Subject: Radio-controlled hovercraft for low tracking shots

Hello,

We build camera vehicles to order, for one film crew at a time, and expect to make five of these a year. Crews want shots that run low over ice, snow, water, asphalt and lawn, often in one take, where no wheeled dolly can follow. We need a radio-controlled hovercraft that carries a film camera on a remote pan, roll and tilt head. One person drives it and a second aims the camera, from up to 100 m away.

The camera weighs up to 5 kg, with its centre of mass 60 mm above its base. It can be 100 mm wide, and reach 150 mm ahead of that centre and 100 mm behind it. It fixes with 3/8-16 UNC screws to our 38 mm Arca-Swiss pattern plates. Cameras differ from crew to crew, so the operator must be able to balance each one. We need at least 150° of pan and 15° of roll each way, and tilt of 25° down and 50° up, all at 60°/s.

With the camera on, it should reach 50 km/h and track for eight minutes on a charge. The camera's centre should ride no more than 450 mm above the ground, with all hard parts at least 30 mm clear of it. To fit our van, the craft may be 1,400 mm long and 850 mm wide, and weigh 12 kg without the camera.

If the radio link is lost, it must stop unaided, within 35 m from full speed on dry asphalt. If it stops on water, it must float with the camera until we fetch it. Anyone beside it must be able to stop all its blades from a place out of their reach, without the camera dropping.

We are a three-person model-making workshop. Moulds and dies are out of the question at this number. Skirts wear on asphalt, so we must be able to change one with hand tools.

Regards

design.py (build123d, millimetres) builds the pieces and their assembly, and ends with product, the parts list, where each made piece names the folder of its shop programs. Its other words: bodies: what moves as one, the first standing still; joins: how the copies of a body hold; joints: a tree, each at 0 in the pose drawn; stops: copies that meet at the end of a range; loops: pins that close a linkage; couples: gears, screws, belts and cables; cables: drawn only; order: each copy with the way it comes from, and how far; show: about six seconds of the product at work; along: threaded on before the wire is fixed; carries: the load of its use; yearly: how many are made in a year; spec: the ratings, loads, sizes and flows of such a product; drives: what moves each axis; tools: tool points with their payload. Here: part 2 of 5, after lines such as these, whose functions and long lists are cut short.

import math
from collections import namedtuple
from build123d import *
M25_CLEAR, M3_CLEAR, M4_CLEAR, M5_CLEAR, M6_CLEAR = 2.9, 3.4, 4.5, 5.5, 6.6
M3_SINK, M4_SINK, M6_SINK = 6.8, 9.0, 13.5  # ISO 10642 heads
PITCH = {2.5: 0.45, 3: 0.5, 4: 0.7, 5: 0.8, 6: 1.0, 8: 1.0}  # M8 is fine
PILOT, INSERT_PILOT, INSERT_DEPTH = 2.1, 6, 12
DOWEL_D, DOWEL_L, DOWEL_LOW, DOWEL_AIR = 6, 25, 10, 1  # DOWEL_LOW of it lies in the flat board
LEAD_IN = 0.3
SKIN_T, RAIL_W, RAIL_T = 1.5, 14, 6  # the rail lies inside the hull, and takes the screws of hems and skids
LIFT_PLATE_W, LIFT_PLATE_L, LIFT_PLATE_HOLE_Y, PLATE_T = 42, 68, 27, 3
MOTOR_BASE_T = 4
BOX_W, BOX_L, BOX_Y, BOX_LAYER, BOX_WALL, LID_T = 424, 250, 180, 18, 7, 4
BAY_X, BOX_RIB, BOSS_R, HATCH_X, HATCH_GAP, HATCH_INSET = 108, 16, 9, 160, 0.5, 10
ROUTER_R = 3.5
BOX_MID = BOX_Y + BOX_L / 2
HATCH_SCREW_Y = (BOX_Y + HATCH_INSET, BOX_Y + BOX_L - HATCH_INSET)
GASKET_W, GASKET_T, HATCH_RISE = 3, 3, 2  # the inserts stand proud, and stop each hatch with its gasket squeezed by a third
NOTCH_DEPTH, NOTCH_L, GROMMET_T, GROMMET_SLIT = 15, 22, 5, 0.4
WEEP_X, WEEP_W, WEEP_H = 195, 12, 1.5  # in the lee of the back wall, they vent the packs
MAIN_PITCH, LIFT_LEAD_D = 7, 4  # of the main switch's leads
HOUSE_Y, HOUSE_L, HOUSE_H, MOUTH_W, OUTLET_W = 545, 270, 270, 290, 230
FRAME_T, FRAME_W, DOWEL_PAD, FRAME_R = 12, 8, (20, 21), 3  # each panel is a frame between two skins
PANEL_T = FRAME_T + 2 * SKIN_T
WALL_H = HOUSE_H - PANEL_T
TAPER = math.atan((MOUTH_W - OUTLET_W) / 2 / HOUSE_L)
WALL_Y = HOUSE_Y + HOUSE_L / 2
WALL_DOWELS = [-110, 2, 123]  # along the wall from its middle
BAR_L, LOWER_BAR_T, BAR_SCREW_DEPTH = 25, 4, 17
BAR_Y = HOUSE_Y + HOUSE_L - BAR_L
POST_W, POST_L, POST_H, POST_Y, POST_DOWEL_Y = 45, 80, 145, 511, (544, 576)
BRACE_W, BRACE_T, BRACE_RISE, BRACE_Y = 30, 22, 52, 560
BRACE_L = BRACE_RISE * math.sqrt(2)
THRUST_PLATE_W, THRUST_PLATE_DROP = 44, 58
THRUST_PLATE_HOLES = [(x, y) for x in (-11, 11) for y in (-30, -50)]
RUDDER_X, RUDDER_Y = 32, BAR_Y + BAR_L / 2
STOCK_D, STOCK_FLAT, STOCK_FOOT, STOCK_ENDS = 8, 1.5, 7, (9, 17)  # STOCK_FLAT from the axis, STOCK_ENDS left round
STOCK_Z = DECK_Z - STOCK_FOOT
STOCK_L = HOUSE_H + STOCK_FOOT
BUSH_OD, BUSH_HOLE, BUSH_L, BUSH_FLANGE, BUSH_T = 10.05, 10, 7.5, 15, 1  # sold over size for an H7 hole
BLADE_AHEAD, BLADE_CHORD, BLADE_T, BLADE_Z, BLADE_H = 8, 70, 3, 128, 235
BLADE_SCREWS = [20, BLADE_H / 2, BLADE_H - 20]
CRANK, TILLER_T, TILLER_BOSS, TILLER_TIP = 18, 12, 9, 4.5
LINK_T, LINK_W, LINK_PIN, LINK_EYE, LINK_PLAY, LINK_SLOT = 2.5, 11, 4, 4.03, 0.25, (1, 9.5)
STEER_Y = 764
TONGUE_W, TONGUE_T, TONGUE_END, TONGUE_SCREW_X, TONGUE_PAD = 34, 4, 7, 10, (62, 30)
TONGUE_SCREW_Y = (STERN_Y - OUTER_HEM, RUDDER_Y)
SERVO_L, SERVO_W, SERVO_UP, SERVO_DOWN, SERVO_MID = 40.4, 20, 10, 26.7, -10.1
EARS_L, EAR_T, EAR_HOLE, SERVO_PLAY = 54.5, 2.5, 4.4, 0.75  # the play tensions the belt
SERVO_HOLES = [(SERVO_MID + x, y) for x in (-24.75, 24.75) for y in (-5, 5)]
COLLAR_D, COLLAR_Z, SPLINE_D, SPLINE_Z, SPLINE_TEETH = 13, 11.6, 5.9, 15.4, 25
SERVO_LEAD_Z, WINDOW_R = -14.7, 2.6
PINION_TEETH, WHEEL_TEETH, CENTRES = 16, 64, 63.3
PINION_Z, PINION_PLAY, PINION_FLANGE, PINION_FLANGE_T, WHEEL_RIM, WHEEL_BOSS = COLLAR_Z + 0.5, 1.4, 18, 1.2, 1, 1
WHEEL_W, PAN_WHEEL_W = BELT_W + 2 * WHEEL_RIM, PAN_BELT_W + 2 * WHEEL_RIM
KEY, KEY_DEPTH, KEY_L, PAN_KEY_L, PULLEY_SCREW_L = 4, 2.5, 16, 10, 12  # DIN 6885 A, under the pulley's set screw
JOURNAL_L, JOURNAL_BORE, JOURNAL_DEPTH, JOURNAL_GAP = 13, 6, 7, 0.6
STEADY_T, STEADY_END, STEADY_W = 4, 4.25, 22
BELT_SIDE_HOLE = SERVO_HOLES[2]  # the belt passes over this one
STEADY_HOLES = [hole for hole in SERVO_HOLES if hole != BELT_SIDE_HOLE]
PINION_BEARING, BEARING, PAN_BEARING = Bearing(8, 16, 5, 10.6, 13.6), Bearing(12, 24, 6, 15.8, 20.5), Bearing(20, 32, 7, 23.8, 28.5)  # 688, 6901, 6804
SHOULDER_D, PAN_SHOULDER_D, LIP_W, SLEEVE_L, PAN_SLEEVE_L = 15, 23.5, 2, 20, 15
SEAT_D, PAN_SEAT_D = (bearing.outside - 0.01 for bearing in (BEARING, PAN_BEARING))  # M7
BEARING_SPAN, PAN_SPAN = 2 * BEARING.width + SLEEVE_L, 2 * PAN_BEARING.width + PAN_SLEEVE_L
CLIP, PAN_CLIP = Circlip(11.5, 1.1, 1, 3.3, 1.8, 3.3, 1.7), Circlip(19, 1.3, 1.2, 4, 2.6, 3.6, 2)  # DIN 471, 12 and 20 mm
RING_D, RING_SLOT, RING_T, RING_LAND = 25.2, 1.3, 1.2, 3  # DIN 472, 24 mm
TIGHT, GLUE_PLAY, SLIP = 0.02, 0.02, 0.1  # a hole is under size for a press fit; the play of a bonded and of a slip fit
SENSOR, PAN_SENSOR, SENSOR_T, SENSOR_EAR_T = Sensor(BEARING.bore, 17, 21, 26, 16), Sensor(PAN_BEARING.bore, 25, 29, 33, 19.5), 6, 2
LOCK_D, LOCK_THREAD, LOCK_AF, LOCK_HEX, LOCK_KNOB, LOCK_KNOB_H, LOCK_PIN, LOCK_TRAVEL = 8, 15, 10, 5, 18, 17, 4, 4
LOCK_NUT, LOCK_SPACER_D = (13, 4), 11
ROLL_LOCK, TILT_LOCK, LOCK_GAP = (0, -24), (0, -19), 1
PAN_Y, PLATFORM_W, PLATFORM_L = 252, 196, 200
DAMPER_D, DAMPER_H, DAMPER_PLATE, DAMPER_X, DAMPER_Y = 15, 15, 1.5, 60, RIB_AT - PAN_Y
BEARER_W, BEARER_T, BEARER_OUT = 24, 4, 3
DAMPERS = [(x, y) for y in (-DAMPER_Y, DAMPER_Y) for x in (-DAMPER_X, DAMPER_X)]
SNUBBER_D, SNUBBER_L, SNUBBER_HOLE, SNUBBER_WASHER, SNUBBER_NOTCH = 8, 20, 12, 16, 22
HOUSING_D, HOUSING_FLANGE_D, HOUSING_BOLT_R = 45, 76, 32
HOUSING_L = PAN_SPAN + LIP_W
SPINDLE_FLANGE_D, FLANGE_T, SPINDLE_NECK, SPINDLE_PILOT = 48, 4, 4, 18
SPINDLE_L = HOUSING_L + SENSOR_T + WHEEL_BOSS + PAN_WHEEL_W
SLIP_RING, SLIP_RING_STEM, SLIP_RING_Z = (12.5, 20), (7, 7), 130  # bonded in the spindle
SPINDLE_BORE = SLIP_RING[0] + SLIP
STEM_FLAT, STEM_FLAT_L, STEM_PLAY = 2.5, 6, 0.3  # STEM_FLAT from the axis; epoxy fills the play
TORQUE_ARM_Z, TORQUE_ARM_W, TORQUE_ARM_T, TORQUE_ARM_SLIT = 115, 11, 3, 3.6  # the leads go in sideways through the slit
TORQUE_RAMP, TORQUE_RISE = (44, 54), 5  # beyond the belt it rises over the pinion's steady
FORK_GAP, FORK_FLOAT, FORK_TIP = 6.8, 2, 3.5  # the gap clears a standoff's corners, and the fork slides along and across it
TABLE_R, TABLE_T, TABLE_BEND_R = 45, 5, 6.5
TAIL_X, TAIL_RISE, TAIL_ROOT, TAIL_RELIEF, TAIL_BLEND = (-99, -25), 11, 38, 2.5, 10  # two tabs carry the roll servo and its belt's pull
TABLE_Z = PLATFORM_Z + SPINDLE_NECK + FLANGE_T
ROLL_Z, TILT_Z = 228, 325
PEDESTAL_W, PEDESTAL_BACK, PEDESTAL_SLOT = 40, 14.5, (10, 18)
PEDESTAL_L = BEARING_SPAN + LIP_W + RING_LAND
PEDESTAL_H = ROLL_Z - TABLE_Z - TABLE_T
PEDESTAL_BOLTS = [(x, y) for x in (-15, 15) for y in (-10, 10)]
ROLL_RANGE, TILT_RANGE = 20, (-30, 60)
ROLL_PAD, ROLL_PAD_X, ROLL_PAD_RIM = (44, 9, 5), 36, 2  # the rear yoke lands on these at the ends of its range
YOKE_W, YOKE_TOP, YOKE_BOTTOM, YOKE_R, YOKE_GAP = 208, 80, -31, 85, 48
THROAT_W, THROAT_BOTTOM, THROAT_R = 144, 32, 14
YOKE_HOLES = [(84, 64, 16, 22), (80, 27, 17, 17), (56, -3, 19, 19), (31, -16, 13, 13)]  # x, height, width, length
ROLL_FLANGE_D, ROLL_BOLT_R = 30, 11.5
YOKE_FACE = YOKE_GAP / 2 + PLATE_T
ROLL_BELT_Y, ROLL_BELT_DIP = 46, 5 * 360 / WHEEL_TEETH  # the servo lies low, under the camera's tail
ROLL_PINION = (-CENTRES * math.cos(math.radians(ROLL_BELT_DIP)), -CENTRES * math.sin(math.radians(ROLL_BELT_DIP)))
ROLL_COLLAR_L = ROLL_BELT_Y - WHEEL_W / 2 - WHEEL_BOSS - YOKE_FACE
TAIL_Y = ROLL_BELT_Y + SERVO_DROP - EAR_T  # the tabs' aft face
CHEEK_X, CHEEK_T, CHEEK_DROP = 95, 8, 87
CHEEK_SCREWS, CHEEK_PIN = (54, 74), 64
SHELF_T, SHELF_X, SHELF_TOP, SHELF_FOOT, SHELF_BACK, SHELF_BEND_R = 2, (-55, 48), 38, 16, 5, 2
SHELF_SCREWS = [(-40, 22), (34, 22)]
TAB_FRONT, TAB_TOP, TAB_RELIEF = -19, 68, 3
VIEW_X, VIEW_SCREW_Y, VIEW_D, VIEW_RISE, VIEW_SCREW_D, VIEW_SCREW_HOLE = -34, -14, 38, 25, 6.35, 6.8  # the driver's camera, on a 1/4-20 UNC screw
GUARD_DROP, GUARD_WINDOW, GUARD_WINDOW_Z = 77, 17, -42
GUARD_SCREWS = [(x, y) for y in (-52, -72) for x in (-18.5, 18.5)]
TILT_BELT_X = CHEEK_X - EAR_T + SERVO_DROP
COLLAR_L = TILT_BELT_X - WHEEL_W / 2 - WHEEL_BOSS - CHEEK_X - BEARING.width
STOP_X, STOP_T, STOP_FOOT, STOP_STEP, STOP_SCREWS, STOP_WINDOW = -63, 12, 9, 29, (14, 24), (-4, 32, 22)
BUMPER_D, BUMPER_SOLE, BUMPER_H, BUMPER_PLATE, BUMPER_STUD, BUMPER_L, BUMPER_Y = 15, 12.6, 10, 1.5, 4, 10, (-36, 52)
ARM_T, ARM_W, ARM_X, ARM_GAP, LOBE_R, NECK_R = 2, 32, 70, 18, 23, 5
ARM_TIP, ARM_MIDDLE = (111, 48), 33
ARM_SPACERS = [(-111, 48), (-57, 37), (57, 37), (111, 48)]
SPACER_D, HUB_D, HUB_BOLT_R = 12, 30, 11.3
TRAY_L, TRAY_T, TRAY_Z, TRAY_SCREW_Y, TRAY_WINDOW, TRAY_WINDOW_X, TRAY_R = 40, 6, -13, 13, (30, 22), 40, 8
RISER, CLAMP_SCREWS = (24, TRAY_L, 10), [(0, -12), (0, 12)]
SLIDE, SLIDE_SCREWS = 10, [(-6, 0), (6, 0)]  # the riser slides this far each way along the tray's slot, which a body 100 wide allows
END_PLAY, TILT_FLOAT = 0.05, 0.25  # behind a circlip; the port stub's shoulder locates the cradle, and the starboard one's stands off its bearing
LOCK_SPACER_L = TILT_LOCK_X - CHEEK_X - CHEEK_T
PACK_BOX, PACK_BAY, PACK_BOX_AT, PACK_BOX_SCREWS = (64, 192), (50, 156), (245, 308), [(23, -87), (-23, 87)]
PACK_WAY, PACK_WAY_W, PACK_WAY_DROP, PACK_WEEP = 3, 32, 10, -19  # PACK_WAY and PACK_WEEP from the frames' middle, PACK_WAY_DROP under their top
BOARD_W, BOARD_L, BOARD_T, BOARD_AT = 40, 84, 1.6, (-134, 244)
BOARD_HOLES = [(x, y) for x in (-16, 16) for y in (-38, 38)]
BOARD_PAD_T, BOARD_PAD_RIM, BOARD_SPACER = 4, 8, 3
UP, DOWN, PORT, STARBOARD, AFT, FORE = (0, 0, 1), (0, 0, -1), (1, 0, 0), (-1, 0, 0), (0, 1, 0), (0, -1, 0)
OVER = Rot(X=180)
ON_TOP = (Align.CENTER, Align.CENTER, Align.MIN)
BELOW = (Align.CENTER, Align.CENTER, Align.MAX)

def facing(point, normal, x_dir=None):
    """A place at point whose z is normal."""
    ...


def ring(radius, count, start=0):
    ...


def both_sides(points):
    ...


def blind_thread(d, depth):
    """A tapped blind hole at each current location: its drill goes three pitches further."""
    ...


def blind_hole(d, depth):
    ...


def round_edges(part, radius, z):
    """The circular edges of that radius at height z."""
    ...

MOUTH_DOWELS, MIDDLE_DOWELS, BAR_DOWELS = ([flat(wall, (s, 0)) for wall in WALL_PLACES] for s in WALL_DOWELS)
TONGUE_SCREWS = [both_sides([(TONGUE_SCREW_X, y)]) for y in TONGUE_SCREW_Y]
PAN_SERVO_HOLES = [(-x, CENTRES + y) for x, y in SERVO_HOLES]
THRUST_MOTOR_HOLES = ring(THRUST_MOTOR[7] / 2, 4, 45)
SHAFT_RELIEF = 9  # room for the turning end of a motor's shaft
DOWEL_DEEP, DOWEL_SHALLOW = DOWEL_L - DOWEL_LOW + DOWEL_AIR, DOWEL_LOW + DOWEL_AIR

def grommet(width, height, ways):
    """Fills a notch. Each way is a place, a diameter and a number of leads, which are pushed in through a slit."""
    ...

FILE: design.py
def make_hatch():
    """Its origin is midway between its screws."""
    with BuildPart() as hatch:
        with BuildSketch() as outline:
            with Locations((BAY_X + HATCH_GAP / 2 - HATCH_X, 0)):
                Rectangle((BOX_W - HATCH_GAP) / 2 - BAY_X, BOX_L, align=(Align.MIN, Align.CENTER))
            fillet(outline.vertices().group_by(Axis.X)[-1], 2)
        extrude(amount=LID_T)
        with Locations(*[(0, y - BOX_MID, LID_T) for y in HATCH_SCREW_Y]):
            CounterSinkHole(M4_CLEAR / 2, M4_SINK / 2, counter_sink_angle=90)
    return hatch.part


def pack_layer(notch_x, notch_w, depth, inserts):
    """One frame of the lift pack's bay, with a notch in the top of its aft wall."""
    with BuildPart() as layer:
        with BuildSketch():
            RectangleRounded(*PACK_BOX, 2)
            RectangleRounded(*PACK_BAY, ROUTER_R, mode=Mode.SUBTRACT)
        extrude(amount=BOX_LAYER)
        with Locations((notch_x, PACK_BOX[1] / 2, BOX_LAYER)):
            Box(notch_w, PACK_BOX[1] - PACK_BAY[1], depth, align=BELOW, mode=Mode.SUBTRACT)
        for x, y in inserts:
            with Locations((x, y)):
                Hole(INSERT_PILOT / 2)
    return layer.part


def make_lower_pack_frame():
    """Drawn underside up, so that port is -x."""
    return pack_layer(-PACK_WEEP, WEEP_W, WEEP_H, [])


def make_upper_pack_frame():
    return pack_layer(PACK_WAY, PACK_WAY_W, NOTCH_DEPTH, PACK_BOX_SCREWS)


def make_pack_gasket():
    with BuildPart() as gasket:
        with BuildSketch():
            RectangleRounded(PACK_BAY[0] + 2 * GASKET_W, PACK_BAY[1] + 2 * GASKET_W, ROUTER_R + GASKET_W)
            RectangleRounded(*PACK_BAY, ROUTER_R, mode=Mode.SUBTRACT)
        extrude(amount=GASKET_T)
    return gasket.part


def make_pack_grommet():
    """Its slits open upward, under the lid."""
    return grommet(PACK_WAY_W, PACK_WAY_DROP, [(-10, 1.2, 7), (3, LIFT_LEAD_D, 1), (11, LIFT_LEAD_D, 1)])


def make_pack_lid():
    with BuildPart() as lid:
        with BuildSketch():
            RectangleRounded(*PACK_BOX, 2)
        extrude(amount=LID_T)
        with Locations(*[(x, y, LID_T) for x, y in PACK_BOX_SCREWS]):
            CounterSinkHole(M4_CLEAR / 2, M4_SINK / 2, counter_sink_angle=90)
    return lid.part


def make_board_pad():
    with BuildPart() as pad:
        with BuildSketch():
            RectangleRounded(BOARD_W, BOARD_L, 3)
            RectangleRounded(BOARD_W - 2 * BOARD_PAD_RIM, BOARD_L - 2 * BOARD_PAD_RIM, 3, mode=Mode.SUBTRACT)
        extrude(amount=BOARD_PAD_T)
        with Locations(*BOARD_HOLES):
            Hole(3 / 2)  # tapped M3
    return pad.part


def make_servo_board():
    with BuildPart() as board:
        Box(BOARD_W, BOARD_L, BOARD_T, align=ON_TOP)
        with Locations(*BOARD_HOLES):
            Hole(3.2 / 2)
    return board.part


# ======== Thrust housing and rudders


def house_plan(front, back, inset=0):
    """The housing's tapered plan between two stations."""
    widths = [(MOUTH_W / 2 - (y - HOUSE_Y) * math.tan(TAPER) - inset, y) for y in (front, back)]
    with BuildSketch() as outline:
        Polygon(*widths, *[(-x, y) for x, y in widths[::-1]], align=None)
    return outline.sketch


def make_wall_frame():
    with BuildSketch() as windows:
        Rectangle(HOUSE_L - 2 * FRAME_W, WALL_H - 2 * FRAME_W)
        with Locations((WALL_DOWELS[1], 0)):
            Rectangle(FRAME_W, WALL_H, mode=Mode.SUBTRACT)
        with Locations(*[(s, y) for s in WALL_DOWELS for y in (-WALL_H / 2, WALL_H / 2)]):
            Rectangle(DOWEL_PAD[0], 2 * DOWEL_PAD[1], mode=Mode.SUBTRACT)
        fillet(windows.vertices(), FRAME_R)
    with BuildPart() as frame:
        Box(HOUSE_L, WALL_H, FRAME_T, align=ON_TOP)
        extrude(windows.sketch, FRAME_T, mode=Mode.SUBTRACT)
        with Locations(*[facing((s, WALL_H / 2, FRAME_T / 2), AFT) for s in WALL_DOWELS], *[facing((s, -WALL_H / 2, FRAME_T / 2), FORE) for s in WALL_DOWELS[:2]]):
            blind_hole(DOWEL_D, DOWEL_DEEP)
        with Locations(facing((WALL_DOWELS[2], -WALL_H / 2, FRAME_T / 2), FORE)):
            blind_hole(PILOT, BAR_SCREW_DEPTH)
    return frame.part


def make_wall_skin():
    with BuildPart() as skin:
        Box(HOUSE_L, WALL_H, SKIN_T, align=ON_TOP)
    return skin.part


def make_roof_frame():
    with BuildSketch() as windows:
        add(house_plan(HOUSE_Y + FRAME_W, BAR_Y - FRAME_W, PANEL_T))
        with Locations((0, WALL_Y)):
            Rectangle(FRAME_W, HOUSE_L, mode=Mode.SUBTRACT)
        fillet(windows.vertices(), ROUTER_R)
    with BuildPart() as frame:
        extrude(house_plan(HOUSE_Y, BAR_Y), FRAME_T)
        extrude(windows.sketch, FRAME_T, mode=Mode.SUBTRACT)
        with Locations(*MOUTH_DOWELS, *MIDDLE_DOWELS):
            Hole(DOWEL_D / 2)
    return frame.part


def make_roof_lining():
    with BuildPart() as lining:
        extrude(house_plan(HOUSE_Y, BAR_Y), SKIN_T)
        with Locations(*MOUTH_DOWELS, *MIDDLE_DOWELS):
            Hole(DOWEL_D / 2)
    return lining.part


def make_roof_skin():
    with BuildPart() as skin:
        extrude(house_plan(HOUSE_Y, BAR_Y), SKIN_T)
    return skin.part


def make_upper_rudder_bar():
    """Drawn underside up."""
    with BuildPart() as bar:
        extrude(house_plan(BAR_Y, BAR_Y + BAR_L), PANEL_T)
        with Locations((0, 0, PANEL_T)):
            with Locations(*both_sides([(RUDDER_X, RUDDER_Y)])):
                Hole((BUSH_HOLE + SLIP) / 2)  # the bushes are glued in
            with Locations(*BAR_DOWELS):
                blind_hole(DOWEL_D, DOWEL_SHALLOW)
    return bar.part


def make_lower_rudder_bar():
    with BuildPart() as bar:
        extrude(house_plan(BAR_Y, BAR_Y + BAR_L), LOWER_BAR_T)
        with Locations(*both_sides([(RUDDER_X, RUDDER_Y)])):
            Hole(BUSH_HOLE / 2)
        with Locations(*BAR_DOWELS):
            Hole(M3_CLEAR / 2)
        with Locations(*TONGUE_SCREWS[1]):
            Hole(3 / 2)  # tapped M3
    return bar.part


POST_SCREW_DEPTH = 18


def make_motor_post():
    with BuildPart() as post:
        with Locations((0, POST_Y + POST_L / 2)):
            Box(POST_W, POST_L, POST_H, align=ON_TOP)
        with Locations(*[facing((0, y, 0), DOWN) for y in POST_DOWEL_Y]):
            blind_hole(DOWEL_D, DOWEL_DEEP)
        with Locations(*[facing((side * POST_W / 2, BRACE_Y, BRACE_RISE), (side, 0, 0)) for side in (1, -1)]):
            blind_hole(DOWEL_D, DOWEL_SHALLOW)
        with Locations(*[facing((x, POST_Y + POST_L, WALL_H / 2 + z), AFT) for x, z in THRUST_PLATE_HOLES]):
            blind_hole(PILOT, POST_SCREW_DEPTH)
    return post.part


def make_brace():
    """Lies along x, with a mitre at each end."""
    with BuildPart() as brace:
        with BuildSketch():
            Trapezoid(BRACE_L + BRACE_W, BRACE_W, 45)
        extrude(amount=BRACE_T / 2, both=True)
        with Locations(*[facing((way * BRACE_L / 2, 0, 0), (way, 1, 0)) for way in (1, -1)]):
            blind_hole(DOWEL_D, DOWEL_DEEP)
    return brace.part


def make_thrust_plate():
    """The motor bears on z = 0, and the post on the far face."""
    with BuildPart() as plate:
        with BuildSketch() as outline:
            Circle(THRUST_PLATE_W / 2)
            Rectangle(THRUST_PLATE_W, THRUST_PLATE_DROP, align=(Align.CENTER, Align.MAX))
            fillet(outline.vertices().group_by(Axis.Y)[0], 4)
        extrude(amount=PLATE_T)
        with Locations((0, 0, PLATE_T)):
            Hole(SHAFT_RELIEF / 2)
            with Locations(*THRUST_MOTOR_HOLES):
                CounterSinkHole(M3_CLEAR / 2, M3_SINK / 2, counter_sink_angle=90)
            with Locations(*THRUST_PLATE_HOLES):
                Hole(M3_CLEAR / 2)
    return plate.part


STOCK_SCREWS = [BLADE_Z - STOCK_Z + s for s in BLADE_SCREWS]


def make_rudder_stock():
    """Lies along x, with its flat up."""
    with BuildPart() as stock:
        with BuildSketch(Plane.YZ):
            Circle(STOCK_D / 2)  # drawn bar, h9, as the plastic bushes ask
        extrude(amount=STOCK_L)
        with Locations((STOCK_ENDS[0], 0, STOCK_FLAT)):
            Box(STOCK_L - sum(STOCK_ENDS), STOCK_D, STOCK_D, align=(Align.MIN, Align.CENTER, Align.MIN), mode=Mode.SUBTRACT)
        with Locations(*[(s, 0) for s in STOCK_SCREWS]):
            Hole(3 / 2)  # tapped M3
    return stock.part


def make_rudder_blade():
    """Its x runs aft from the stock, and its y up."""
    with BuildPart() as blade:
        with BuildSketch() as outline:
            with Locations((-BLADE_AHEAD, 0)):
                Rectangle(BLADE_CHORD, BLADE_H, align=Align.MIN)
            fillet(outline.vertices().group_by(Axis.X)[-1], 12)
        extrude(amount=BLADE_T)
        with Locations(*[(0, s) for s in BLADE_SCREWS]):
            Hole(M3_CLEAR / 2)
    return blade.part


def make_tiller():
    with BuildPart() as tiller:
        with BuildSketch() as outline:
            Circle(TILLER_BOSS)
            with Locations((0, -CRANK / 2)):
                SlotCenterToCenter(CRANK, 2 * TILLER_TIP, rotation=90)
            fillet([v for v in outline.vertices() if -CRANK / 2 < v.Y < -1], ROUTER_R)
        extrude(amount=TILLER_T)
        Hole((STOCK_D + SLIP) / 2)
        with Locations((0, -CRANK)):
            Hole(3 / 2)  # tapped M3
        with Locations(facing((TILLER_BOSS, 0, TILLER_T / 2), PORT)):
            blind_hole(4, TILLER_BOSS)  # tapped M4 for the set screw
    return tiller.part


def make_steering_link():
    with BuildPart() as link:
        with BuildSketch() as outline:
            SlotCenterToCenter(2 * RUDDER_X, LINK_W)
            with Locations((0, -LINK_SLOT[1] / 2)):
                SlotCenterToCenter(LINK_SLOT[1], LINK_W, rotation=90)
            fillet([v for v in outline.vertices() if abs(v.X) < LINK_W and abs(v.Y + LINK_W / 2) < 0.1], 2)
            with Locations(*both_sides([(RUDDER_X, 0)])):
                Circle(LINK_EYE / 2, mode=Mode.SUBTRACT)
            with Locations((0, -sum(LINK_SLOT) / 2)):
                SlotCenterToCenter(LINK_SLOT[1] - LINK_SLOT[0], LINK_PIN + LINK_PLAY, rotation=90, mode=Mode.SUBTRACT)
        extrude(amount=LINK_T)
    return link.part


def servo_window():
    with BuildSketch() as window:
        with Locations((SERVO_MID, 0)):
            RectangleRounded(SERVO_L + 2 * SERVO_PLAY, SERVO_W + 2 * SERVO_PLAY, WINDOW_R)
    return window.sketch


TONGUE_SERVO_HOLES = [(x, STEER_Y + y) for x, y in SERVO_HOLES]


def make_servo_tongue():
    with BuildPart() as tongue:
        with BuildSketch() as outline:
            with Locations((0, sum(TONGUE_SCREW_Y) / 2)):
                Rectangle(TONGUE_W, TONGUE_SCREW_Y[1] - TONGUE_SCREW_Y[0] + 2 * TONGUE_END)
            with Locations((SERVO_MID, STEER_Y)):
                Rectangle(*TONGUE_PAD)
            fillet(outline.vertices(), 1.5)
            add(Pos(0, STEER_Y) * servo_window(), mode=Mode.SUBTRACT)
        extrude(amount=TONGUE_T)
        with Locations(*TONGUE_SCREWS[0], *TONGUE_SCREWS[1]):
            Hole(M3_CLEAR / 2)
        with Locations(*TONGUE_SERVO_HOLES):
            Hole(3 / 2)  # tapped M3
    return tongue.part


# ======== Camera head

HOUSING_BOLTS = ring(HOUSING_BOLT_R, 6)
SENSOR_HOLES, PAN_SENSOR_HOLES = (both_sides([(sensor.ear, 0)]) for sensor in (SENSOR, PAN_SENSOR))
ROLL_BOLTS = ring(ROLL_BOLT_R, 4, 45)
HUB_BOLTS = ring(HUB_BOLT_R, 3, 90)
TRAY_SCREWS = both_sides([(TRAY_SCREW_Y, TRAY_Z)])
CHEEK_MID = CHEEK_X + CHEEK_T / 2
CHEEK_SERVO_HOLES = [(y, -x - CENTRES) for x, y in SERVO_HOLES]
THREAD_DEPTH, PIN_D, PIN_DEPTH = 8, 3, 6


def make_platform():
    with BuildPart() as platform:
        with BuildSketch():
            RectangleRounded(PLATFORM_W, PLATFORM_L, 4)
            add(Pos(0, CENTRES) * Rot(Z=180) * servo_window(), mode=Mode.SUBTRACT)
            with Locations((0, -PLATFORM_L / 2), (0, PLATFORM_L / 2)):
                SlotCenterToCenter(PLATFORM_L - 2 * DAMPER_Y, SNUBBER_NOTCH, rotation=90, mode=Mode.SUBTRACT)
        extrude(amount=PLATE_T)
        with Locations((0, 0, PLATE_T)):
            Hole(PAN_BEARING.lip / 2)  # its edge keeps the upper bearing in
            with Locations(*HOUSING_BOLTS):
                CounterSinkHole(M3_CLEAR / 2, M3_SINK / 2, counter_sink_angle=90)
            with Locations(*DAMPERS):
                Hole(M4_CLEAR / 2)
            with Locations(*PAN_SERVO_HOLES):
                Hole(M3_CLEAR / 2)
    return platform.part


def make_bearer():
    with BuildPart() as bearer:
        with BuildSketch():
            with Locations((0, BEARER_OUT)):
                RectangleRounded(PLATFORM_W, BEARER_W, 2)
        extrude(amount=BEARER_T)
        Hole(SNUBBER_HOLE / 2)
        with Locations(*both_sides([(DAMPER_X, 0)])):
            Hole(M4_CLEAR / 2)
    return bearer.part


def make_pan_housing():
    with BuildPart() as housing:
        Cylinder(HOUSING_D / 2, HOUSING_L, align=ON_TOP)
        with Locations((0, 0, HOUSING_L)):
            Cylinder(HOUSING_FLANGE_D / 2, FLANGE_T, align=BELOW)
            blind_hole(PAN_SEAT_D, PAN_SPAN)  # for two 6804 bearings
        Hole(PAN_BEARING.lip / 2)
        chamfer(round_edges(housing, PAN_SEAT_D / 2, HOUSING_L) + round_edges(housing, HOUSING_D / 2, 0), LEAD_IN)
        with Locations(*HOUSING_BOLTS):
            Hole(3 / 2)  # tapped M3
        with Locations(*[facing((x, y, 0), DOWN) for x, y in PAN_SENSOR_HOLES]):
            blind_thread(2.5, THREAD_DEPTH)
    return housing.part


def tube(outside, bore, length):
    with BuildPart() as sleeve:
        Cylinder(outside / 2, length, align=ON_TOP)
        Hole(bore / 2)
        chamfer(round_edges(sleeve, outside / 2, length), LEAD_IN)
    return sleeve.part


def make_bearing_sleeve():
    return tube(BEARING.outside - SLIP, BEARING.lip, SLEEVE_L)


def make_pan_bearing_sleeve():
    return tube(PAN_BEARING.outside - SLIP, PAN_BEARING.lip, PAN_SLEEVE_L)


def make_pulley_collar():
    return tube(SHOULDER_D, BEARING.bore + SLIP, COLLAR_L)


def make_roll_collar():
    return tube(SHOULDER_D, BEARING.bore + SLIP, ROLL_COLLAR_L)


def make_pinion_journal():
    """The servo's centre screw passes through it."""
    return tube(PINION_BEARING.bore - GLUE_PLAY, JOURNAL_BORE, JOURNAL_L)


def make_lock_spacer():
    return tube(LOCK_SPACER_D, LOCK_D + 2 * SLIP, LOCK_SPACER_L)


def make_arm_spacer():
    return tube(SPACER_D, 5, ARM_GAP)  # tapped M5 right through


def make_pinion_steady():
    with BuildPart() as steady:
        with BuildSketch(), Locations((SERVO_MID, 0)):
            RectangleRounded(SERVO_HOLES[2][0] - SERVO_HOLES[0][0] + 2 * STEADY_END, STEADY_W, 4)
        extrude(amount=STEADY_T)
        Hole((PINION_BEARING.outside + GLUE_PLAY) / 2)  # a 688 bearing is bonded in
        with Locations(*STEADY_HOLES):
            Hole(EAR_HOLE / 2)
    return steady.part


# Steps are (diameter, length) from the back end. The circlip's groove and the keyway are (what goes in, distance from the shoulder).
Shaft = namedtuple("Shaft", "steps groove keyway bore", defaults=(None, None, 0))
SHAFT_D, SPINDLE_D = BEARING.bore - GLUE_PLAY, PAN_BEARING.bore - GLUE_PLAY
SPINDLE = Shaft([(SPINDLE_PILOT, TABLE_T - 0.5), (SPINDLE_FLANGE_D, FLANGE_T), (PAN_SHOULDER_D, SPINDLE_NECK), (SPINDLE_D, SPINDLE_L)],
                (PAN_CLIP, PAN_SPAN), (PAN_KEY_L, SPINDLE_L - (PAN_WHEEL_W + WHEEL_BOSS) / 2), SPINDLE_BORE)
ROLL_SHOULDER = PEDESTAL_BACK - LIP_W - BEARING_SPAN
ROLL_NECK, ROLL_TIP = YOKE_FACE + ROLL_SHOULDER, ROLL_BELT_Y + WHEEL_W / 2 - ROLL_SHOULDER
ROLL_SHAFT = Shaft([(ROLL_FLANGE_D, FLANGE_T), (SHOULDER_D, ROLL_NECK), (SHAFT_D, ROLL_TIP)], (CLIP, BEARING_SPAN), (KEY_L, ROLL_TIP - (WHEEL_W + WHEEL_BOSS) / 2))
STUB, STUB_NECK, STUB_TIP = [(SHOULDER_D, ARM_T), (HUB_D, ARM_GAP)], CHEEK_X - ARM_X - ARM_T - ARM_GAP, TILT_BELT_X + WHEEL_W / 2 - CHEEK_X
DRIVE_STUB = Shaft(STUB + [(SHOULDER_D, STUB_NECK), (SHAFT_D, STUB_TIP)], keyway=(KEY_L, STUB_TIP - (WHEEL_W + WHEEL_BOSS) / 2))
SENSOR_STUB = Shaft(STUB + [(SHOULDER_D, STUB_NECK - TILT_FLOAT), (SHAFT_D, CHEEK_T + SENSOR_T + 1)])


def shaft(sizes):
    """A stepped shaft along z; the shoulder that meets its first bearing lies at z = 0."""
    steps, groove, keyway, bore = sizes
    back, (seat, tip) = -sum(length for _, length in steps[:-1]), steps[-1]
    with BuildPart() as part:
        z = back
        for d, length in steps:
            with Locations((0, 0, z)):
                Cylinder(d / 2, length, align=ON_TOP)
            z += length
        chamfer(round_edges(part, seat / 2, tip) + round_edges(part, steps[0][0] / 2, back), LEAD_IN)
        if bore:
            Hole(bore / 2)
        if groove:
            with BuildSketch(Plane.XY.offset(groove[1])):
                Circle(seat)
                Circle(groove[0].groove / 2, mode=Mode.SUBTRACT)
            extrude(amount=groove[0].slot, mode=Mode.SUBTRACT)
        if keyway:
            with BuildSketch(Plane.YZ.offset(seat / 2 - KEY_DEPTH)), Locations((0, keyway[1])):
                SlotOverall(keyway[0], KEY, rotation=90)
            extrude(amount=KEY, mode=Mode.SUBTRACT)
    return part.part


def make_pan_spindle():
    with BuildPart() as spindle:
        add(shaft(SPINDLE))
        with Locations(*[(x, y, -SPINDLE_NECK) for x, y in PEDESTAL_BOLTS]):
            CounterSinkHole(M4_CLEAR / 2, M4_SINK / 2, counter_sink_angle=90)
    return spindle.part


def make_torque_arm():
    """Its hub sits on the flat of the slip ring's stem, inside the spindle; its fork straddles a standoff of the pan pinion's steady."""
    (x, y), (stem_d, stem_l) = PAN_SERVO_HOLES[0], SLIP_RING_STEM
    reach, bore, stem_end = math.hypot(x, y), stem_d + STEM_PLAY, SLIP_RING_Z - stem_l - TORQUE_ARM_Z
    underside = [(0, 0), (TORQUE_RAMP[0], 0), (TORQUE_RAMP[1], TORQUE_RISE), (reach + FORK_TIP, TORQUE_RISE)]
    with BuildPart() as arm:
        with BuildSketch(Plane(facing((0, 0, 0), (y, -x, 0), (x, y, 0)))):
            Polygon(*underside, *[(s, z + TORQUE_ARM_T) for s, z in underside[::-1]], align=None)
        extrude(amount=TORQUE_ARM_W / 2, both=True)
        Cylinder(TORQUE_ARM_W / 2, stem_end + STEM_FLAT_L, align=ON_TOP)
        with BuildSketch():
            Circle(bore / 2)
            with Locations((STEM_FLAT + STEM_PLAY / 2, 0)):
                Rectangle(bore, bore, align=(Align.MIN, Align.CENTER), mode=Mode.SUBTRACT)
            with Locations(facing((x, y, 0), UP, (x, y, 0))):
                SlotCenterPoint((FORK_TIP, 0), (-FORK_FLOAT, 0), FORK_GAP)
        extrude(amount=stem_end + STEM_FLAT_L, mode=Mode.SUBTRACT)
        chamfer(arm.faces().sort_by(Axis.Z)[-1].edges(), LEAD_IN)
        for width, height in ((bore, stem_end), (TORQUE_ARM_SLIT, stem_end + STEM_FLAT_L)):  # the leads' window, and their slit
            Box(TORQUE_ARM_W, width, height, align=(Align.MAX, Align.CENTER, Align.MIN), mode=Mode.SUBTRACT)
    return arm.part


def make_roll_shaft():
    with BuildPart() as roll_shaft:
        add(shaft(ROLL_SHAFT))
        with Locations(*ROLL_BOLTS):
            Hole(M3_CLEAR / 2)
    return roll_shaft.part


def stub(sizes):
    with BuildPart() as part:
        add(shaft(sizes))
        with Locations(*HUB_BOLTS):
            Hole(3 / 2)  # tapped M3 right through
    return part.part


def make_drive_stub():
    return stub(DRIVE_STUB)


def make_sensor_stub():
    return stub(SENSOR_STUB)


PILOT_PLAY = 0.15  # of a cut hole round a shaft's pilot
PILOT_HOLE = SHOULDER_D + PILOT_PLAY
TABLE_BEND_Y = TAIL_Y - TABLE_T - TABLE_BEND_R
TAIL_H = ROLL_Z + ROLL_PINION[1] - TABLE_Z
TAIL_GAP = [ROLL_PINION[0] + SERVO_MID + way * (SERVO_L / 2 + SERVO_PLAY) for way in (-1, 1)]
TABS = [(TAIL_X[0], TAIL_GAP[0]), (TAIL_GAP[1], TAIL_X[1])]
TAB_HOLES, (TAB_THREAD,) = ([(ROLL_PINION[0] + x, TAIL_Y, TAIL_H + z) for x, z in holes] for holes in (STEADY_HOLES, [BELT_SIDE_HOLE]))
ROLL_PADS = both_sides([(ROLL_PAD_X, YOKE_FACE - PLATE_T / 2)])


def table_outline():
    """The disc, a bar under the two pads, and the tail, which springs from a whole quarter of the disc, as far as its bends."""
    with BuildSketch() as outline:
        Circle(TABLE_R)
        with Locations((0, ROLL_PADS[0][1])):
            Rectangle(2 * (ROLL_PAD_X + ROLL_PAD_RIM) + ROLL_PAD[0], ROLL_PAD[1] + 2 * ROLL_PAD_RIM)
        Polygon((0, TABLE_R), (TAIL_X[1], TABLE_BEND_Y - TAIL_RELIEF), (TAIL_X[1], TABLE_BEND_Y), (TAIL_X[0], TABLE_BEND_Y), (TAIL_X[0], TAIL_ROOT), (-TABLE_R, 0), align=None)
        fillet(outline.vertices().sort_by_distance((-TABLE_R, 0, 0))[0], TAIL_BLEND)
        with Locations((TAIL_GAP[0], TABLE_BEND_Y - TAIL_RELIEF)):
            Rectangle(TAIL_GAP[1] - TAIL_GAP[0], TABLE_T, align=Align.MIN, mode=Mode.SUBTRACT)
        fillet(outline.vertices().group_by(Axis.X)[-1], 3)
        Circle((SPINDLE_PILOT + PILOT_PLAY) / 2, mode=Mode.SUBTRACT)
        with Locations(*PEDESTAL_BOLTS):
            Circle(M4_CLEAR / 2, mode=Mode.SUBTRACT)
    return outline.sketch


def tabs_outline(foot):
    """The uprights that carry the roll servo, with y = 0 at its output."""
    with BuildSketch() as outline:
        for left, right in TABS:
            with Locations((left, foot)):
                Rectangle(right - left, TAIL_RISE - foot, align=Align.MIN)
        fillet(outline.vertices().group_by(Axis.Y)[-1], 2)
    return outline.sketch

def make_turntable():
    knee = TABLE_T + TABLE_BEND_R
    with BuildPart() as table:
        extrude(table_outline(), TABLE_T, UP)
        with BuildSketch(Plane.XZ.offset(-TABLE_BEND_Y)):
            for left, right in TABS:
                with Locations((left, 0)):
                    Rectangle(right - left, TABLE_T, align=Align.MIN)
        revolve(axis=Axis((0, TABLE_BEND_Y, knee), PORT), revolution_arc=90)
        extrude(facing((0, TAIL_Y, TAIL_H), FORE, PORT) * tabs_outline(knee - TAIL_H), TABLE_T)
        with Locations(*[facing(point, AFT) for point in TAB_HOLES]):
            blind_hole(M3_CLEAR, TABLE_T)
        with Locations(facing(TAB_THREAD, AFT)):
            blind_hole(3, TABLE_T)  # tapped M3
    return table.part


def make_roll_pad():
    with BuildPart() as pad:
        with BuildSketch():
            RectangleRounded(*ROLL_PAD[:2], 2)
        extrude(amount=ROLL_PAD[2])
    return pad.part


def make_pedestal():
    """Its z runs forward along the roll axis from its aft face, and its y up."""
    with BuildPart() as pedestal:
        with BuildSketch():
            Circle(PEDESTAL_W / 2)
            Rectangle(PEDESTAL_W, PEDESTAL_H, align=(Align.CENTER, Align.MAX))
        extrude(amount=PEDESTAL_L)
        Hole(BEARING.lip / 2)
        with Locations((0, 0, PEDESTAL_L)):
            blind_hole(SEAT_D, PEDESTAL_L - LIP_W)  # for two 6901 bearings
            with Locations(ROLL_LOCK):
                blind_hole(LOCK_PIN + SLIP, LOCK_TRAVEL)
        chamfer(round_edges(pedestal, SEAT_D / 2, PEDESTAL_L), LEAD_IN)
        with Locations((0, 0, PEDESTAL_L - RING_LAND)):
            Cylinder(RING_D / 2, RING_SLOT, align=ON_TOP, mode=Mode.SUBTRACT)
        with Locations((0, -PEDESTAL_H, PEDESTAL_BACK)):  # the cables leave the spindle here
            Box(PEDESTAL_W, PEDESTAL_SLOT[1], PEDESTAL_SLOT[0], align=(Align.CENTER, Align.MIN, Align.CENTER), mode=Mode.SUBTRACT)
        with Locations(*[facing((x, -PEDESTAL_H, PEDESTAL_BACK + y), FORE) for x, y in PEDESTAL_BOLTS]):
            blind_thread(4, THREAD_DEPTH + 3)
        with Locations(*[facing((x, y, 0), DOWN) for x, y in SENSOR_HOLES]):
            blind_thread(2.5, THREAD_DEPTH)
    return pedestal.part


def yoke(hub, stop_x, threads=()):
    """One of the two U plates of the roll link; threads are diameters with their places."""
    with BuildSketch() as throat:
        with Locations((0, THROAT_BOTTOM)):
            Rectangle(THROAT_W, YOKE_TOP, align=(Align.CENTER, Align.MIN))
        fillet(throat.vertices().group_by(Axis.Y)[0], THROAT_R)
    with BuildPart() as plate:
        with BuildSketch() as outline:
            with Locations((0, YOKE_BOTTOM)):
                Rectangle(YOKE_W, YOKE_TOP - YOKE_BOTTOM, align=(Align.CENTER, Align.MIN))
            fillet(outline.vertices().group_by(Axis.Y)[0], YOKE_R)
            add(throat.sketch, mode=Mode.SUBTRACT)
            fillet(outline.vertices().group_by(Axis.Y)[-1], 3)
            for x, y, width, length in both_sides(YOKE_HOLES):
                with Locations((x, y)):
                    SlotOverall(length, width, rotation=90, mode=Mode.SUBTRACT) if length > width else Circle(width / 2, mode=Mode.SUBTRACT)
        extrude(amount=PLATE_T)
        Hole(hub / 2)
        with Locations(*both_sides([(CHEEK_MID, y) for y in CHEEK_SCREWS]), *[(stop_x, y) for y in STOP_SCREWS]):
            Hole(M3_CLEAR / 2)
        with Locations(*both_sides([(CHEEK_MID, CHEEK_PIN)])):
            Hole((PIN_D + SLIP) / 2)
        for d, points in threads:
            with Locations(*points):
                Hole(d / 2)
    return plate.part


def make_front_yoke():
    return yoke(PILOT_HOLE, STOP_X, [(3, ROLL_BOLTS + SHELF_SCREWS), (LOCK_D, [ROLL_LOCK])])


def make_rear_yoke():
    return yoke(BEARING.bore + SLIP, -STOP_X)


def make_stop_block():
    """Its x runs aft, and its y up from the roll axis. Each slope is the plane of the rubber feet's soles at one end of the tilt range."""
    with BuildPart() as block:
        with BuildSketch():
            with Locations((0, STOP_FOOT)):
                Rectangle(YOKE_GAP, TILT_Z - ROLL_Z, align=(Align.CENTER, Align.MIN))
            for tilt in TILT_RANGE:
                with Locations(Pos(0, TILT_Z - ROLL_Z) * Rot(Z=-tilt) * Pos(0, TRAY_Z - TRAY_T / 2 - BUMPER_H)):
                    Rectangle(YOKE_W, YOKE_W, align=(Align.CENTER, Align.MIN), mode=Mode.SUBTRACT)
            with Locations((0, STOP_FOOT)):
                Rectangle(YOKE_GAP, STOP_STEP - STOP_FOOT, align=(Align.CENTER, Align.MIN))
            with Locations(STOP_WINDOW[:2]):
                Circle(STOP_WINDOW[2] / 2, mode=Mode.SUBTRACT)
        extrude(amount=STOP_T)
        with Locations(*[facing((side * YOKE_GAP / 2, y, STOP_T / 2), (side, 0, 0)) for y in STOP_SCREWS for side in (1, -1)]):
            blind_thread(3, THREAD_DEPTH - 1)
    return block.part


def make_cheek():
    """Its z runs outward along the tilt axis from its inner face, and its y up."""
    edges_at = lambda heights: [facing((side * YOKE_GAP / 2, h + ROLL_Z - TILT_Z, CHEEK_T / 2), (side, 0, 0)) for h in heights for side in (1, -1)]
    with BuildPart() as cheek:
        with BuildSketch() as outline:
            Circle(YOKE_GAP / 2)
            Rectangle(YOKE_GAP, CHEEK_DROP, align=(Align.CENTER, Align.MAX))
            fillet(outline.vertices().group_by(Axis.Y)[0], 12)
            add(Pos(0, -CENTRES) * Rot(Z=-90) * servo_window(), mode=Mode.SUBTRACT)
        extrude(amount=CHEEK_T)
        Hole(BEARING.lip / 2)
        Cylinder((BEARING.outside + GLUE_PLAY) / 2, BEARING.width, align=ON_TOP, mode=Mode.SUBTRACT)  # a 6901 bearing is bonded in
        chamfer(round_edges(cheek, (BEARING.outside + GLUE_PLAY) / 2, 0), LEAD_IN)
        with Locations(TILT_LOCK):
            Hole(LOCK_D / 2)  # tapped M8 x 1
        with Locations(*CHEEK_SERVO_HOLES, *GUARD_SCREWS):
            Hole(3 / 2)  # tapped M3
        with Locations(*SENSOR_HOLES):
            Hole(2.5 / 2)  # tapped M2.5
        with Locations(*edges_at(CHEEK_SCREWS)):
            blind_thread(3, THREAD_DEPTH)
        with Locations(*edges_at([CHEEK_PIN])):
            blind_hole(PIN_D - TIGHT, PIN_DEPTH)
    return cheek.part


SHELF_KNEE = SHELF_T + SHELF_BEND_R
SHELF_FRONT = SHELF_BEND_R - YOKE_FACE  # where the front bend starts
SHELF_END = SHELF_X[1] - SHELF_KNEE  # where the tab's bend starts


def make_shelf():
    """Its origin is on the roll axis, midway between the yokes."""
    with BuildPart() as shelf:
        with Locations((SHELF_X[0], SHELF_FRONT, SHELF_TOP)):
            Box(SHELF_END - SHELF_X[0], SHELF_BACK - SHELF_FRONT, SHELF_T, align=(Align.MIN, Align.MIN, Align.MAX))
        front = shelf.faces().sort_by(Axis.Y)[0]
        revolve(front, Axis((0, SHELF_FRONT, SHELF_TOP - SHELF_KNEE), PORT), 90)
        extrude(shelf.faces().sort_by(Axis.Z)[0], SHELF_TOP - SHELF_KNEE - SHELF_FOOT)
        with BuildSketch(Plane.YZ.offset(SHELF_END)):
            with Locations((TAB_FRONT, SHELF_TOP)):
                Rectangle(SHELF_BACK - TAB_FRONT, SHELF_T, align=(Align.MIN, Align.MAX))
        revolve(axis=Axis((SHELF_END, 0, SHELF_TOP + SHELF_BEND_R), FORE), revolution_arc=90)
        extrude(shelf.faces().filter_by(Plane.XY).sort_by(Axis.Z)[-1], TAB_TOP - SHELF_TOP - SHELF_BEND_R)
        with Locations((SHELF_END, TAB_FRONT, SHELF_TOP)):  # bend relief
            Box(SHELF_T, TAB_RELIEF, SHELF_T, align=Align.MAX, mode=Mode.SUBTRACT)
        with Locations((VIEW_X, VIEW_SCREW_Y, SHELF_TOP)):
            blind_hole(VIEW_SCREW_HOLE, SHELF_T)
        with Locations(*[facing((x, -YOKE_FACE - SHELF_T, z), FORE) for x, z in SHELF_SCREWS]):
            blind_hole(M3_CLEAR, SHELF_T)
    return shelf.part


def make_belt_guard():
    with BuildPart() as guard:
        with BuildSketch() as outline:
            Circle(YOKE_GAP / 2)
            Rectangle(YOKE_GAP, GUARD_DROP, align=(Align.CENTER, Align.MAX))
            fillet(outline.vertices().group_by(Axis.Y)[0], 5)
            with Locations((0, GUARD_WINDOW_Z)):
                RectangleRounded(GUARD_WINDOW, GUARD_WINDOW, 3, mode=Mode.SUBTRACT)
        extrude(amount=STEADY_T)
        with Locations((0, -CENTRES)):
            Hole((PINION_BEARING.outside + GLUE_PLAY) / 2)  # a 688 bearing is bonded in
        with Locations(*GUARD_SCREWS):
            Hole(EAR_HOLE / 2)
    return guard.part


def make_arm_plate():
    with BuildPart() as arm:
        with BuildSketch() as outline:
            with BuildLine(mode=Mode.PRIVATE) as sweep_line:
                ThreePointArc((-ARM_TIP[0], ARM_TIP[1]), (0, ARM_MIDDLE), ARM_TIP)
            SlotArc(sweep_line.edge(), ARM_W)
            Circle(LOBE_R)
            fillet([v for v in outline.vertices() if abs(v.X) < LOBE_R and 1 < v.Y < LOBE_R], NECK_R)
        extrude(amount=ARM_T)
        Hole(PILOT_HOLE / 2)
        with Locations(*ARM_SPACERS):
            Hole(M5_CLEAR / 2)
        with Locations(*HUB_BOLTS, *TRAY_SCREWS):
            Hole(M3_CLEAR / 2)
        with Locations(TILT_LOCK):
            Hole((LOCK_PIN + SLIP) / 2)
    return arm.part


def make_camera_tray():
    """Two wings on its starboard end carry the rubber feet."""
    with BuildPart() as tray:
        with BuildSketch() as outline:
            Rectangle(2 * ARM_X, TRAY_L)
            with Locations((STOP_X, sum(BUMPER_Y) / 2)):
                SlotCenterToCenter(BUMPER_Y[1] - BUMPER_Y[0], 2 * (ARM_X + STOP_X), rotation=90)
            fillet([v for v in outline.vertices() if STOP_X < v.X < 0 and abs(v.Y) < TRAY_L / 2 + 1], TRAY_R)
            with Locations(*both_sides([(TRAY_WINDOW_X, 0)])):
                RectangleRounded(*TRAY_WINDOW, TRAY_R, mode=Mode.SUBTRACT)
            SlotCenterToCenter(2 * (SLIDE_SCREWS[1][0] + SLIDE), M5_CLEAR, mode=Mode.SUBTRACT)  # the riser slides along this
        extrude(amount=TRAY_T)
        with Locations(*[(STOP_X, y) for y in BUMPER_Y]):
            Hole(4 / 2)  # tapped M4
        with Locations(*[facing((side * ARM_X, y, TRAY_T / 2), (side, 0, 0)) for side in (1, -1) for y, _ in TRAY_SCREWS]):
            blind_thread(3, THREAD_DEPTH + 1)
    return tray.part


def make_riser():
    with BuildPart() as riser:
        with BuildSketch():
            RectangleRounded(*RISER[:2], 3)
        extrude(amount=RISER[2])
        with Locations(*CLAMP_SCREWS):
            Hole(6 / 2)  # tapped M6
        with Locations(*SLIDE_SCREWS):
            Hole(5 / 2)  # tapped M5
    return riser.part


# ======== Standard parts


def turned(*corners):
    with BuildPart() as part:
        with BuildSketch(Plane.XZ):
            Polygon(*corners, align=None)
        revolve(axis=Axis.Z)
    return part.part


def screw(d, length, head, key, socket_z, point=None):
    """A shank below z = 0 under a turned head, with a hexagon socket down to socket_z."""
    tip = [(0, -length), (0.05 * d, -length), (d / 2, point - length)] if point else [(0, -length), (0.38 * d, -length), (d / 2, 0.12 * d - length)]
    with BuildPart() as part:
        add(turned(*tip, *head, (0, head[-1][1])))
        with BuildSketch(Plane.XY.offset(socket_z)):
            RegularPolygon(key / 2, 6, major_radius=False)
        extrude(amount=2 * d, mode=Mode.SUBTRACT)
    return part.part


def make_button_screw(d, length):
    head, high, key = {2.5: (4.7, 1.4, 1.5), 3: (5.7, 1.65, 2), 4: (7.6, 2.2, 2.5), 5: (9.5, 2.75, 3), 6.35: (11.1, 3.35, 3.97)}[d]
    return screw(d, length, [(d / 2, 0), (head / 2, 0), (head / 2, 0.15 * high), (0.45 * head, 0.4 * high), (0.27 * head, high)], key, 0.35 * high)


def make_cap_screw(d, length):
    return screw(d, length, [(d / 2, 0), (0.917 * d, 0), (0.917 * d, d)], 2.5, 0.45 * d)


def make_countersunk_screw(d, length):
    return screw(d, length, [(d / 2, -0.62 * d), (1.12 * d, 0)], {3: 2, 4: 2.5, 6: 4}[d], -0.44 * d)


def make_wood_screw(d, length):
    return screw(d, length, [(d / 2, -d / 2), (d, 0)], 0.6 * d, -0.44 * d, 1.2 * d)


def make_tapping_screw(d, length):
    return screw(d, length, [(d / 2, 0), (0.95 * d, 0), (0.95 * d, 0.48 * d), (0.62 * d, 0.83 * d)], 0.7 * d, 0.38 * d, 0.8 * d)


def make_set_screw(d, length):
    return screw(d, length, [(d / 2, 0)], d / 2, -0.39 * length)


def make_link_pin():
    return screw(3, 4, [(1.5, 0), (LINK_PIN / 2, 0), (LINK_PIN / 2, 3), (3.5, 3), (3.5, 5.5)], 2, 4)


def make_washer(bore, outside, thickness):
    return turned((bore / 2, 0), (outside / 2, 0), (outside / 2, thickness), (bore / 2, thickness))


def make_pin(d, length):
    return turned((0, 0), (0.4 * d, 0), (d / 2, 0.1 * d), (d / 2, length - 0.1 * d), (0.4 * d, length), (0, length))


def make_lock_nut(d):
    across, hexagon, high = {5: (8, 4.7, 6.2), 6: (10, 5.2, 7)}[d]
    with BuildPart() as nut:
        with BuildSketch():
            RegularPolygon(across / 2, 6, major_radius=False)
        extrude(amount=hexagon)
        Cylinder(0.45 * across, high, align=ON_TOP)
        Hole(d / 2)
    return nut.part


def make_thin_nut():
    with BuildPart() as nut:
        with BuildSketch():
            RegularPolygon(LOCK_NUT[0] / 2, 6, major_radius=False)
        extrude(amount=LOCK_NUT[1])
        Hole(LOCK_D / 2)
    return nut.part


def make_standoff(length, stud=0):
    """Tapped at its top; its foot has a stud, or is tapped too."""
    with BuildPart() as standoff:
        with BuildSketch():
            RegularPolygon(5.5 / 2, 6, major_radius=False)
        extrude(amount=length)
        if stud:
            Cylinder(3 / 2, stud, align=BELOW)
        with Locations(Pos(0, 0, length), *[] if stud else [OVER]):
            blind_hole(3, THREAD_DEPTH)
    return standoff.part


def make_key(length):
    """Its length lies along x."""
    with BuildPart() as key:
        with BuildSketch():
            SlotOverall(length, KEY)
        extrude(amount=KEY)
    return key.part


def make_dowel():
    with BuildPart() as dowel:
        add(turned((0, -DOWEL_L / 2), (DOWEL_D / 2 - 1, -DOWEL_L / 2), (DOWEL_D / 2, 1 - DOWEL_L / 2), (DOWEL_D / 2, DOWEL_L / 2 - 1), (DOWEL_D / 2 - 1, DOWEL_L / 2), (0, DOWEL_L / 2)))
        with PolarLocations(DOWEL_D / 2, 12, 15):  # glue flutes
            Hole(0.4)
    return dowel.part


def make_wood_insert():
    with BuildPart() as insert:
        add(turned((2, -10), (2.9, -10), (4, -8.5), (4, -1), (2.9, 0), (2, 0)))
        with BuildSketch():
            RegularPolygon(2.1, 6, major_radius=False)
        extrude(amount=-3, mode=Mode.SUBTRACT)
    return insert.part


def make_bush():
    bore = STOCK_D / 2 + 0.04
    return turned((bore, BUSH_T - BUSH_L), (BUSH_OD / 2 - LEAD_IN, BUSH_T - BUSH_L), (BUSH_OD / 2, 2 * BUSH_T - BUSH_L), (BUSH_OD / 2, 0), (BUSH_FLANGE / 2, 0), (BUSH_FLANGE / 2, BUSH_T), (bore, BUSH_T))


def make_bearing_inner(bearing):
    bore, r, w = bearing.bore / 2, bearing.ring / 2, bearing.width
    return turned((bore, 0.3), (bore + 0.3, 0), (r, 0), (r, w), (bore + 0.3, w), (bore, w - 0.3))


def make_bearing_outer(bearing):
    """With its balls and seals."""
    bore, seal, r, w = bearing.ring / 2 + 0.02, bearing.lip / 2, bearing.outside / 2, bearing.width
    return turned((bore, 0.3), (seal, 0.3), (seal, 0), (r - 0.3, 0), (r, 0.3), (r, w - 0.3), (r - 0.3, w), (seal, w), (seal, w - 0.3), (bore, w - 0.3))


def make_shaft_circlip(sizes):
    r, (lug, width, gap, eye) = sizes.groove / 2, sizes[3:]
    across = gap / 2 + eye
    with BuildPart() as clip:
        with BuildSketch() as outline:
            with Locations((0, 0.2 * width)):
                Circle(r + 0.8 * width)
            with Locations(*both_sides([(across, -0.6 * r)])):
                Rectangle(2 * eye, r + lug, align=(Align.CENTER, Align.MAX))
            Circle(r + lug, mode=Mode.INTERSECT)
            Circle(r, mode=Mode.SUBTRACT)
            Rectangle(gap, r + 2 * lug, align=(Align.CENTER, Align.MAX), mode=Mode.SUBTRACT)
            fillet(outline.vertices(), 0.15 * width)
            with Locations(*both_sides([(across, -math.sqrt((r + lug - eye) ** 2 - across**2))])):
                Circle(eye / 2, mode=Mode.SUBTRACT)
        extrude(amount=sizes.thickness)
    return clip.part


def make_bore_circlip():
    r, lug, width, gap, eye = RING_D / 2, 4.4, 2.6, 5.2, 2
    reach, across = r - lug + eye, gap / 2 + eye
    turn = math.asin(across / reach)
    with BuildPart() as clip:
        with BuildSketch() as outline:
            Circle(r + width)
            with Locations((0, -0.2 * width)):
                Circle(r - 0.8 * width, mode=Mode.SUBTRACT)
            with Locations(Rot(Z=math.degrees(turn)) * Pos(-gap / 4, -r)):
                Rectangle(2 * eye + gap / 2, 2 * lug)
            mirror(about=Plane.YZ)
            Circle(r, mode=Mode.INTERSECT)
            Rectangle(gap, 2 * r, align=(Align.CENTER, Align.MAX), mode=Mode.SUBTRACT)
            fillet(outline.vertices(), 0.2 * width)
            with Locations(*both_sides([(across, -reach * math.cos(turn))])):
                Circle(eye / 2, mode=Mode.SUBTRACT)
        extrude(amount=RING_T)
    return clip.part


def make_damper_foot():
    return turned((0, -10), (2, -10), (2, 0), (DAMPER_D / 2 - 0.3, 0), (DAMPER_D / 2 - 0.3, DAMPER_PLATE), (0, DAMPER_PLATE))


def make_damper_rubber():
    top = DAMPER_H - DAMPER_PLATE
    return turned((0, DAMPER_PLATE), (DAMPER_D / 2, DAMPER_PLATE), (DAMPER_D / 2, top), (3.1, top), (3.1, DAMPER_H - 5), (0, DAMPER_H - 5))


def make_damper_cap():
    top, r = DAMPER_H - DAMPER_PLATE, DAMPER_D / 2 - 0.3
    return turned((0, DAMPER_H - 5), (3.1, DAMPER_H - 5), (3.1, top), (r, top), (r, DAMPER_H), (2, DAMPER_H), (2, DAMPER_H - 4), (0, DAMPER_H - 4))


def make_bumper_stud():
    with BuildPart() as stud:
        Cylinder(BUMPER_STUD / 2, BUMPER_L, align=ON_TOP)
        chamfer(stud.edges().group_by(Axis.Z)[-1], BUMPER_STUD * 0.1)
        Cylinder(BUMPER_D / 2 - 1, BUMPER_PLATE, align=BELOW)
    return stud.part


def make_bumper_rubber():
    with BuildPart() as foot:
        Cone(BUMPER_SOLE / 2, BUMPER_D / 2, BUMPER_H, align=BELOW)
        fillet(foot.edges().group_by(Axis.Z)[0], 0.06 * BUMPER_D)
        blind_hole(BUMPER_D - 2, BUMPER_PLATE)  # rubber reaches round the plate's edge
    return foot.part


def make_lock_body():
    with BuildPart() as body:
        Cylinder(LOCK_D / 2, LOCK_THREAD, align=BELOW)
        chamfer(body.edges().group_by(Axis.Z)[0], 0.6 * PITCH[LOCK_D])
        with BuildSketch():
            RegularPolygon(LOCK_AF / 2, 6, major_radius=False)
        extrude(amount=LOCK_HEX)
        Hole(LOCK_PIN / 2 + 0.03)
    return body.part


def make_lock_plunger():
    """With its pin out."""
    low, r = LOCK_HEX + 0.3, LOCK_KNOB / 2  # the knob's underside
    with BuildPart() as plunger:
        with Locations((0, 0, -LOCK_THREAD - LOCK_TRAVEL)):
            Cylinder(LOCK_PIN / 2, LOCK_THREAD + LOCK_TRAVEL + low + 1, align=ON_TOP)
        chamfer(plunger.edges().group_by(Axis.Z)[0], 0.08 * LOCK_PIN)
        with BuildSketch(Plane.XZ):
            with BuildLine():
                neck = Spline((0.62 * r, low), (0.94 * r, low + 0.55 * LOCK_KNOB_H), tangents=((-0.1, 1), (1, 0.9)))
                rim = ThreePointArc(neck @ 1, (r, low + 0.65 * LOCK_KNOB_H), (0.93 * r, low + 0.76 * LOCK_KNOB_H))
                crown = Spline(rim @ 1, (0, low + LOCK_KNOB_H), tangents=((-0.6, 0.5), (-1, 0)))
                Polyline(crown @ 1, (0, low), neck @ 0)
            make_face()
        revolve(axis=Axis.Z)
    return plunger.part


# ======== Bought units


def make_motor_base(motor):
    _, length, stator, _, _, _, _, cross = motor
    with BuildPart() as base:
        with BuildSketch():
            Circle(stator / 2 + 0.5)
            with PolarLocations(stator / 2, 4):
                Circle(stator * 0.15, mode=Mode.SUBTRACT)
        extrude(amount=MOTOR_BASE_T)
        Cylinder(stator * 0.2, length - 3, align=ON_TOP)  # bearing tube
        Hole(stator * 0.1 + 0.1)
        with Locations(*ring(cross / 2, 4, 45)):
            Hole(3 / 2)
    return base.part


def make_motor_windings(motor):
    _, length, stator, stack = motor[:4]
    with BuildPart() as windings:
        with Locations((0, 0, (MOTOR_BASE_T + length - 2.6) / 2)):
            Cylinder(stator / 2, stack)
            Cylinder(stator / 2 - 1, length - 3.4 - MOTOR_BASE_T)
            Hole(stator * 0.2)
            with PolarLocations(stator * 0.42, 12):
                Box(stator * 0.3, stator * 0.04, length, mode=Mode.SUBTRACT)
    return windings.part


def make_motor_bell(motor):
    d, length, stator, _, shaft_d, stud, seat, _ = motor
    bore, skirt = stator / 2 + 0.25, MOTOR_BASE_T + 0.5
    with BuildPart() as bell:
        add(turned((0, 0.5), (stator * 0.1, 0.5), (stator * 0.1, length - 2.5), (bore, length - 2.5), (bore, skirt), (d / 2, skirt), (d / 2, length - 1.6), (d / 2 - 0.6, length - 1),
                   (seat / 2, length - 1), (seat / 2, length), (shaft_d / 2, length), (shaft_d / 2, length + stud), (0, length + stud)))
        with Locations((0, 0, length)), PolarLocations((seat + stator) / 4, 6):  # air windows
            blind_hole(stator * 0.2, 3)
    return bell.part


def aerofoil(chord, thick):
    with BuildSketch() as section:
        with BuildLine():
            ThreePointArc((chord / 2, 0), (0, 0.7 * thick), (-chord / 2, 0))
            ThreePointArc((-chord / 2, 0), (0, -0.3 * thick), (chord / 2, 0))
        make_face()
    return section.sketch


def make_rotor(rotor):
    """A two-blade propeller; its hub stands on z = 0, and it blows toward +z."""
    d, pitch, hub_d, hub_l, bore = rotor
    stations = [(0.05, 0.04, 4), (0.16, 0.06, 3.5), (0.32, 0.09, 2.8), (0.55, 0.105, 2.2), (0.8, 0.08, 1.5), (0.998, 0.025, 0.8)]  # radius, chord, thickness
    twist = lambda share: min(math.degrees(math.atan(pitch / (math.pi * d * share))), 38)
    with BuildPart() as blade:
        loft([facing((share * d / 2, 0, hub_l / 2), PORT, AFT) * Rot(Z=180 - twist(share)) * aerofoil(chord * d, thick) for share, chord, thick in stations])
    with BuildPart() as propeller:
        Cylinder(hub_d / 2, hub_l, rotation=(0, 0, 90), align=ON_TOP)
        with PolarLocations(0, 2):
            add(blade.part)
        Hole(bore / 2 + 0.02)
    return propeller.part


def make_servo_case():
    with BuildPart() as case:
        with BuildSketch(Plane.XY.offset(-SERVO_DOWN)), Locations((SERVO_MID, 0)):
            RectangleRounded(SERVO_L, SERVO_W, 1)
        extrude(amount=SERVO_DOWN + SERVO_UP)
        with BuildSketch():
            with Locations((SERVO_MID, 0)):
                RectangleRounded(EARS_L, SERVO_W, 1.6)
            with Locations(*SERVO_HOLES):
                Circle(EAR_HOLE / 2, mode=Mode.SUBTRACT)
        extrude(amount=EAR_T)
        Cylinder(COLLAR_D / 2, COLLAR_Z, align=ON_TOP)
        with Locations((0, 0, COLLAR_Z)):
            blind_hole(SPLINE_D + 0.2, 4)
    return case.part
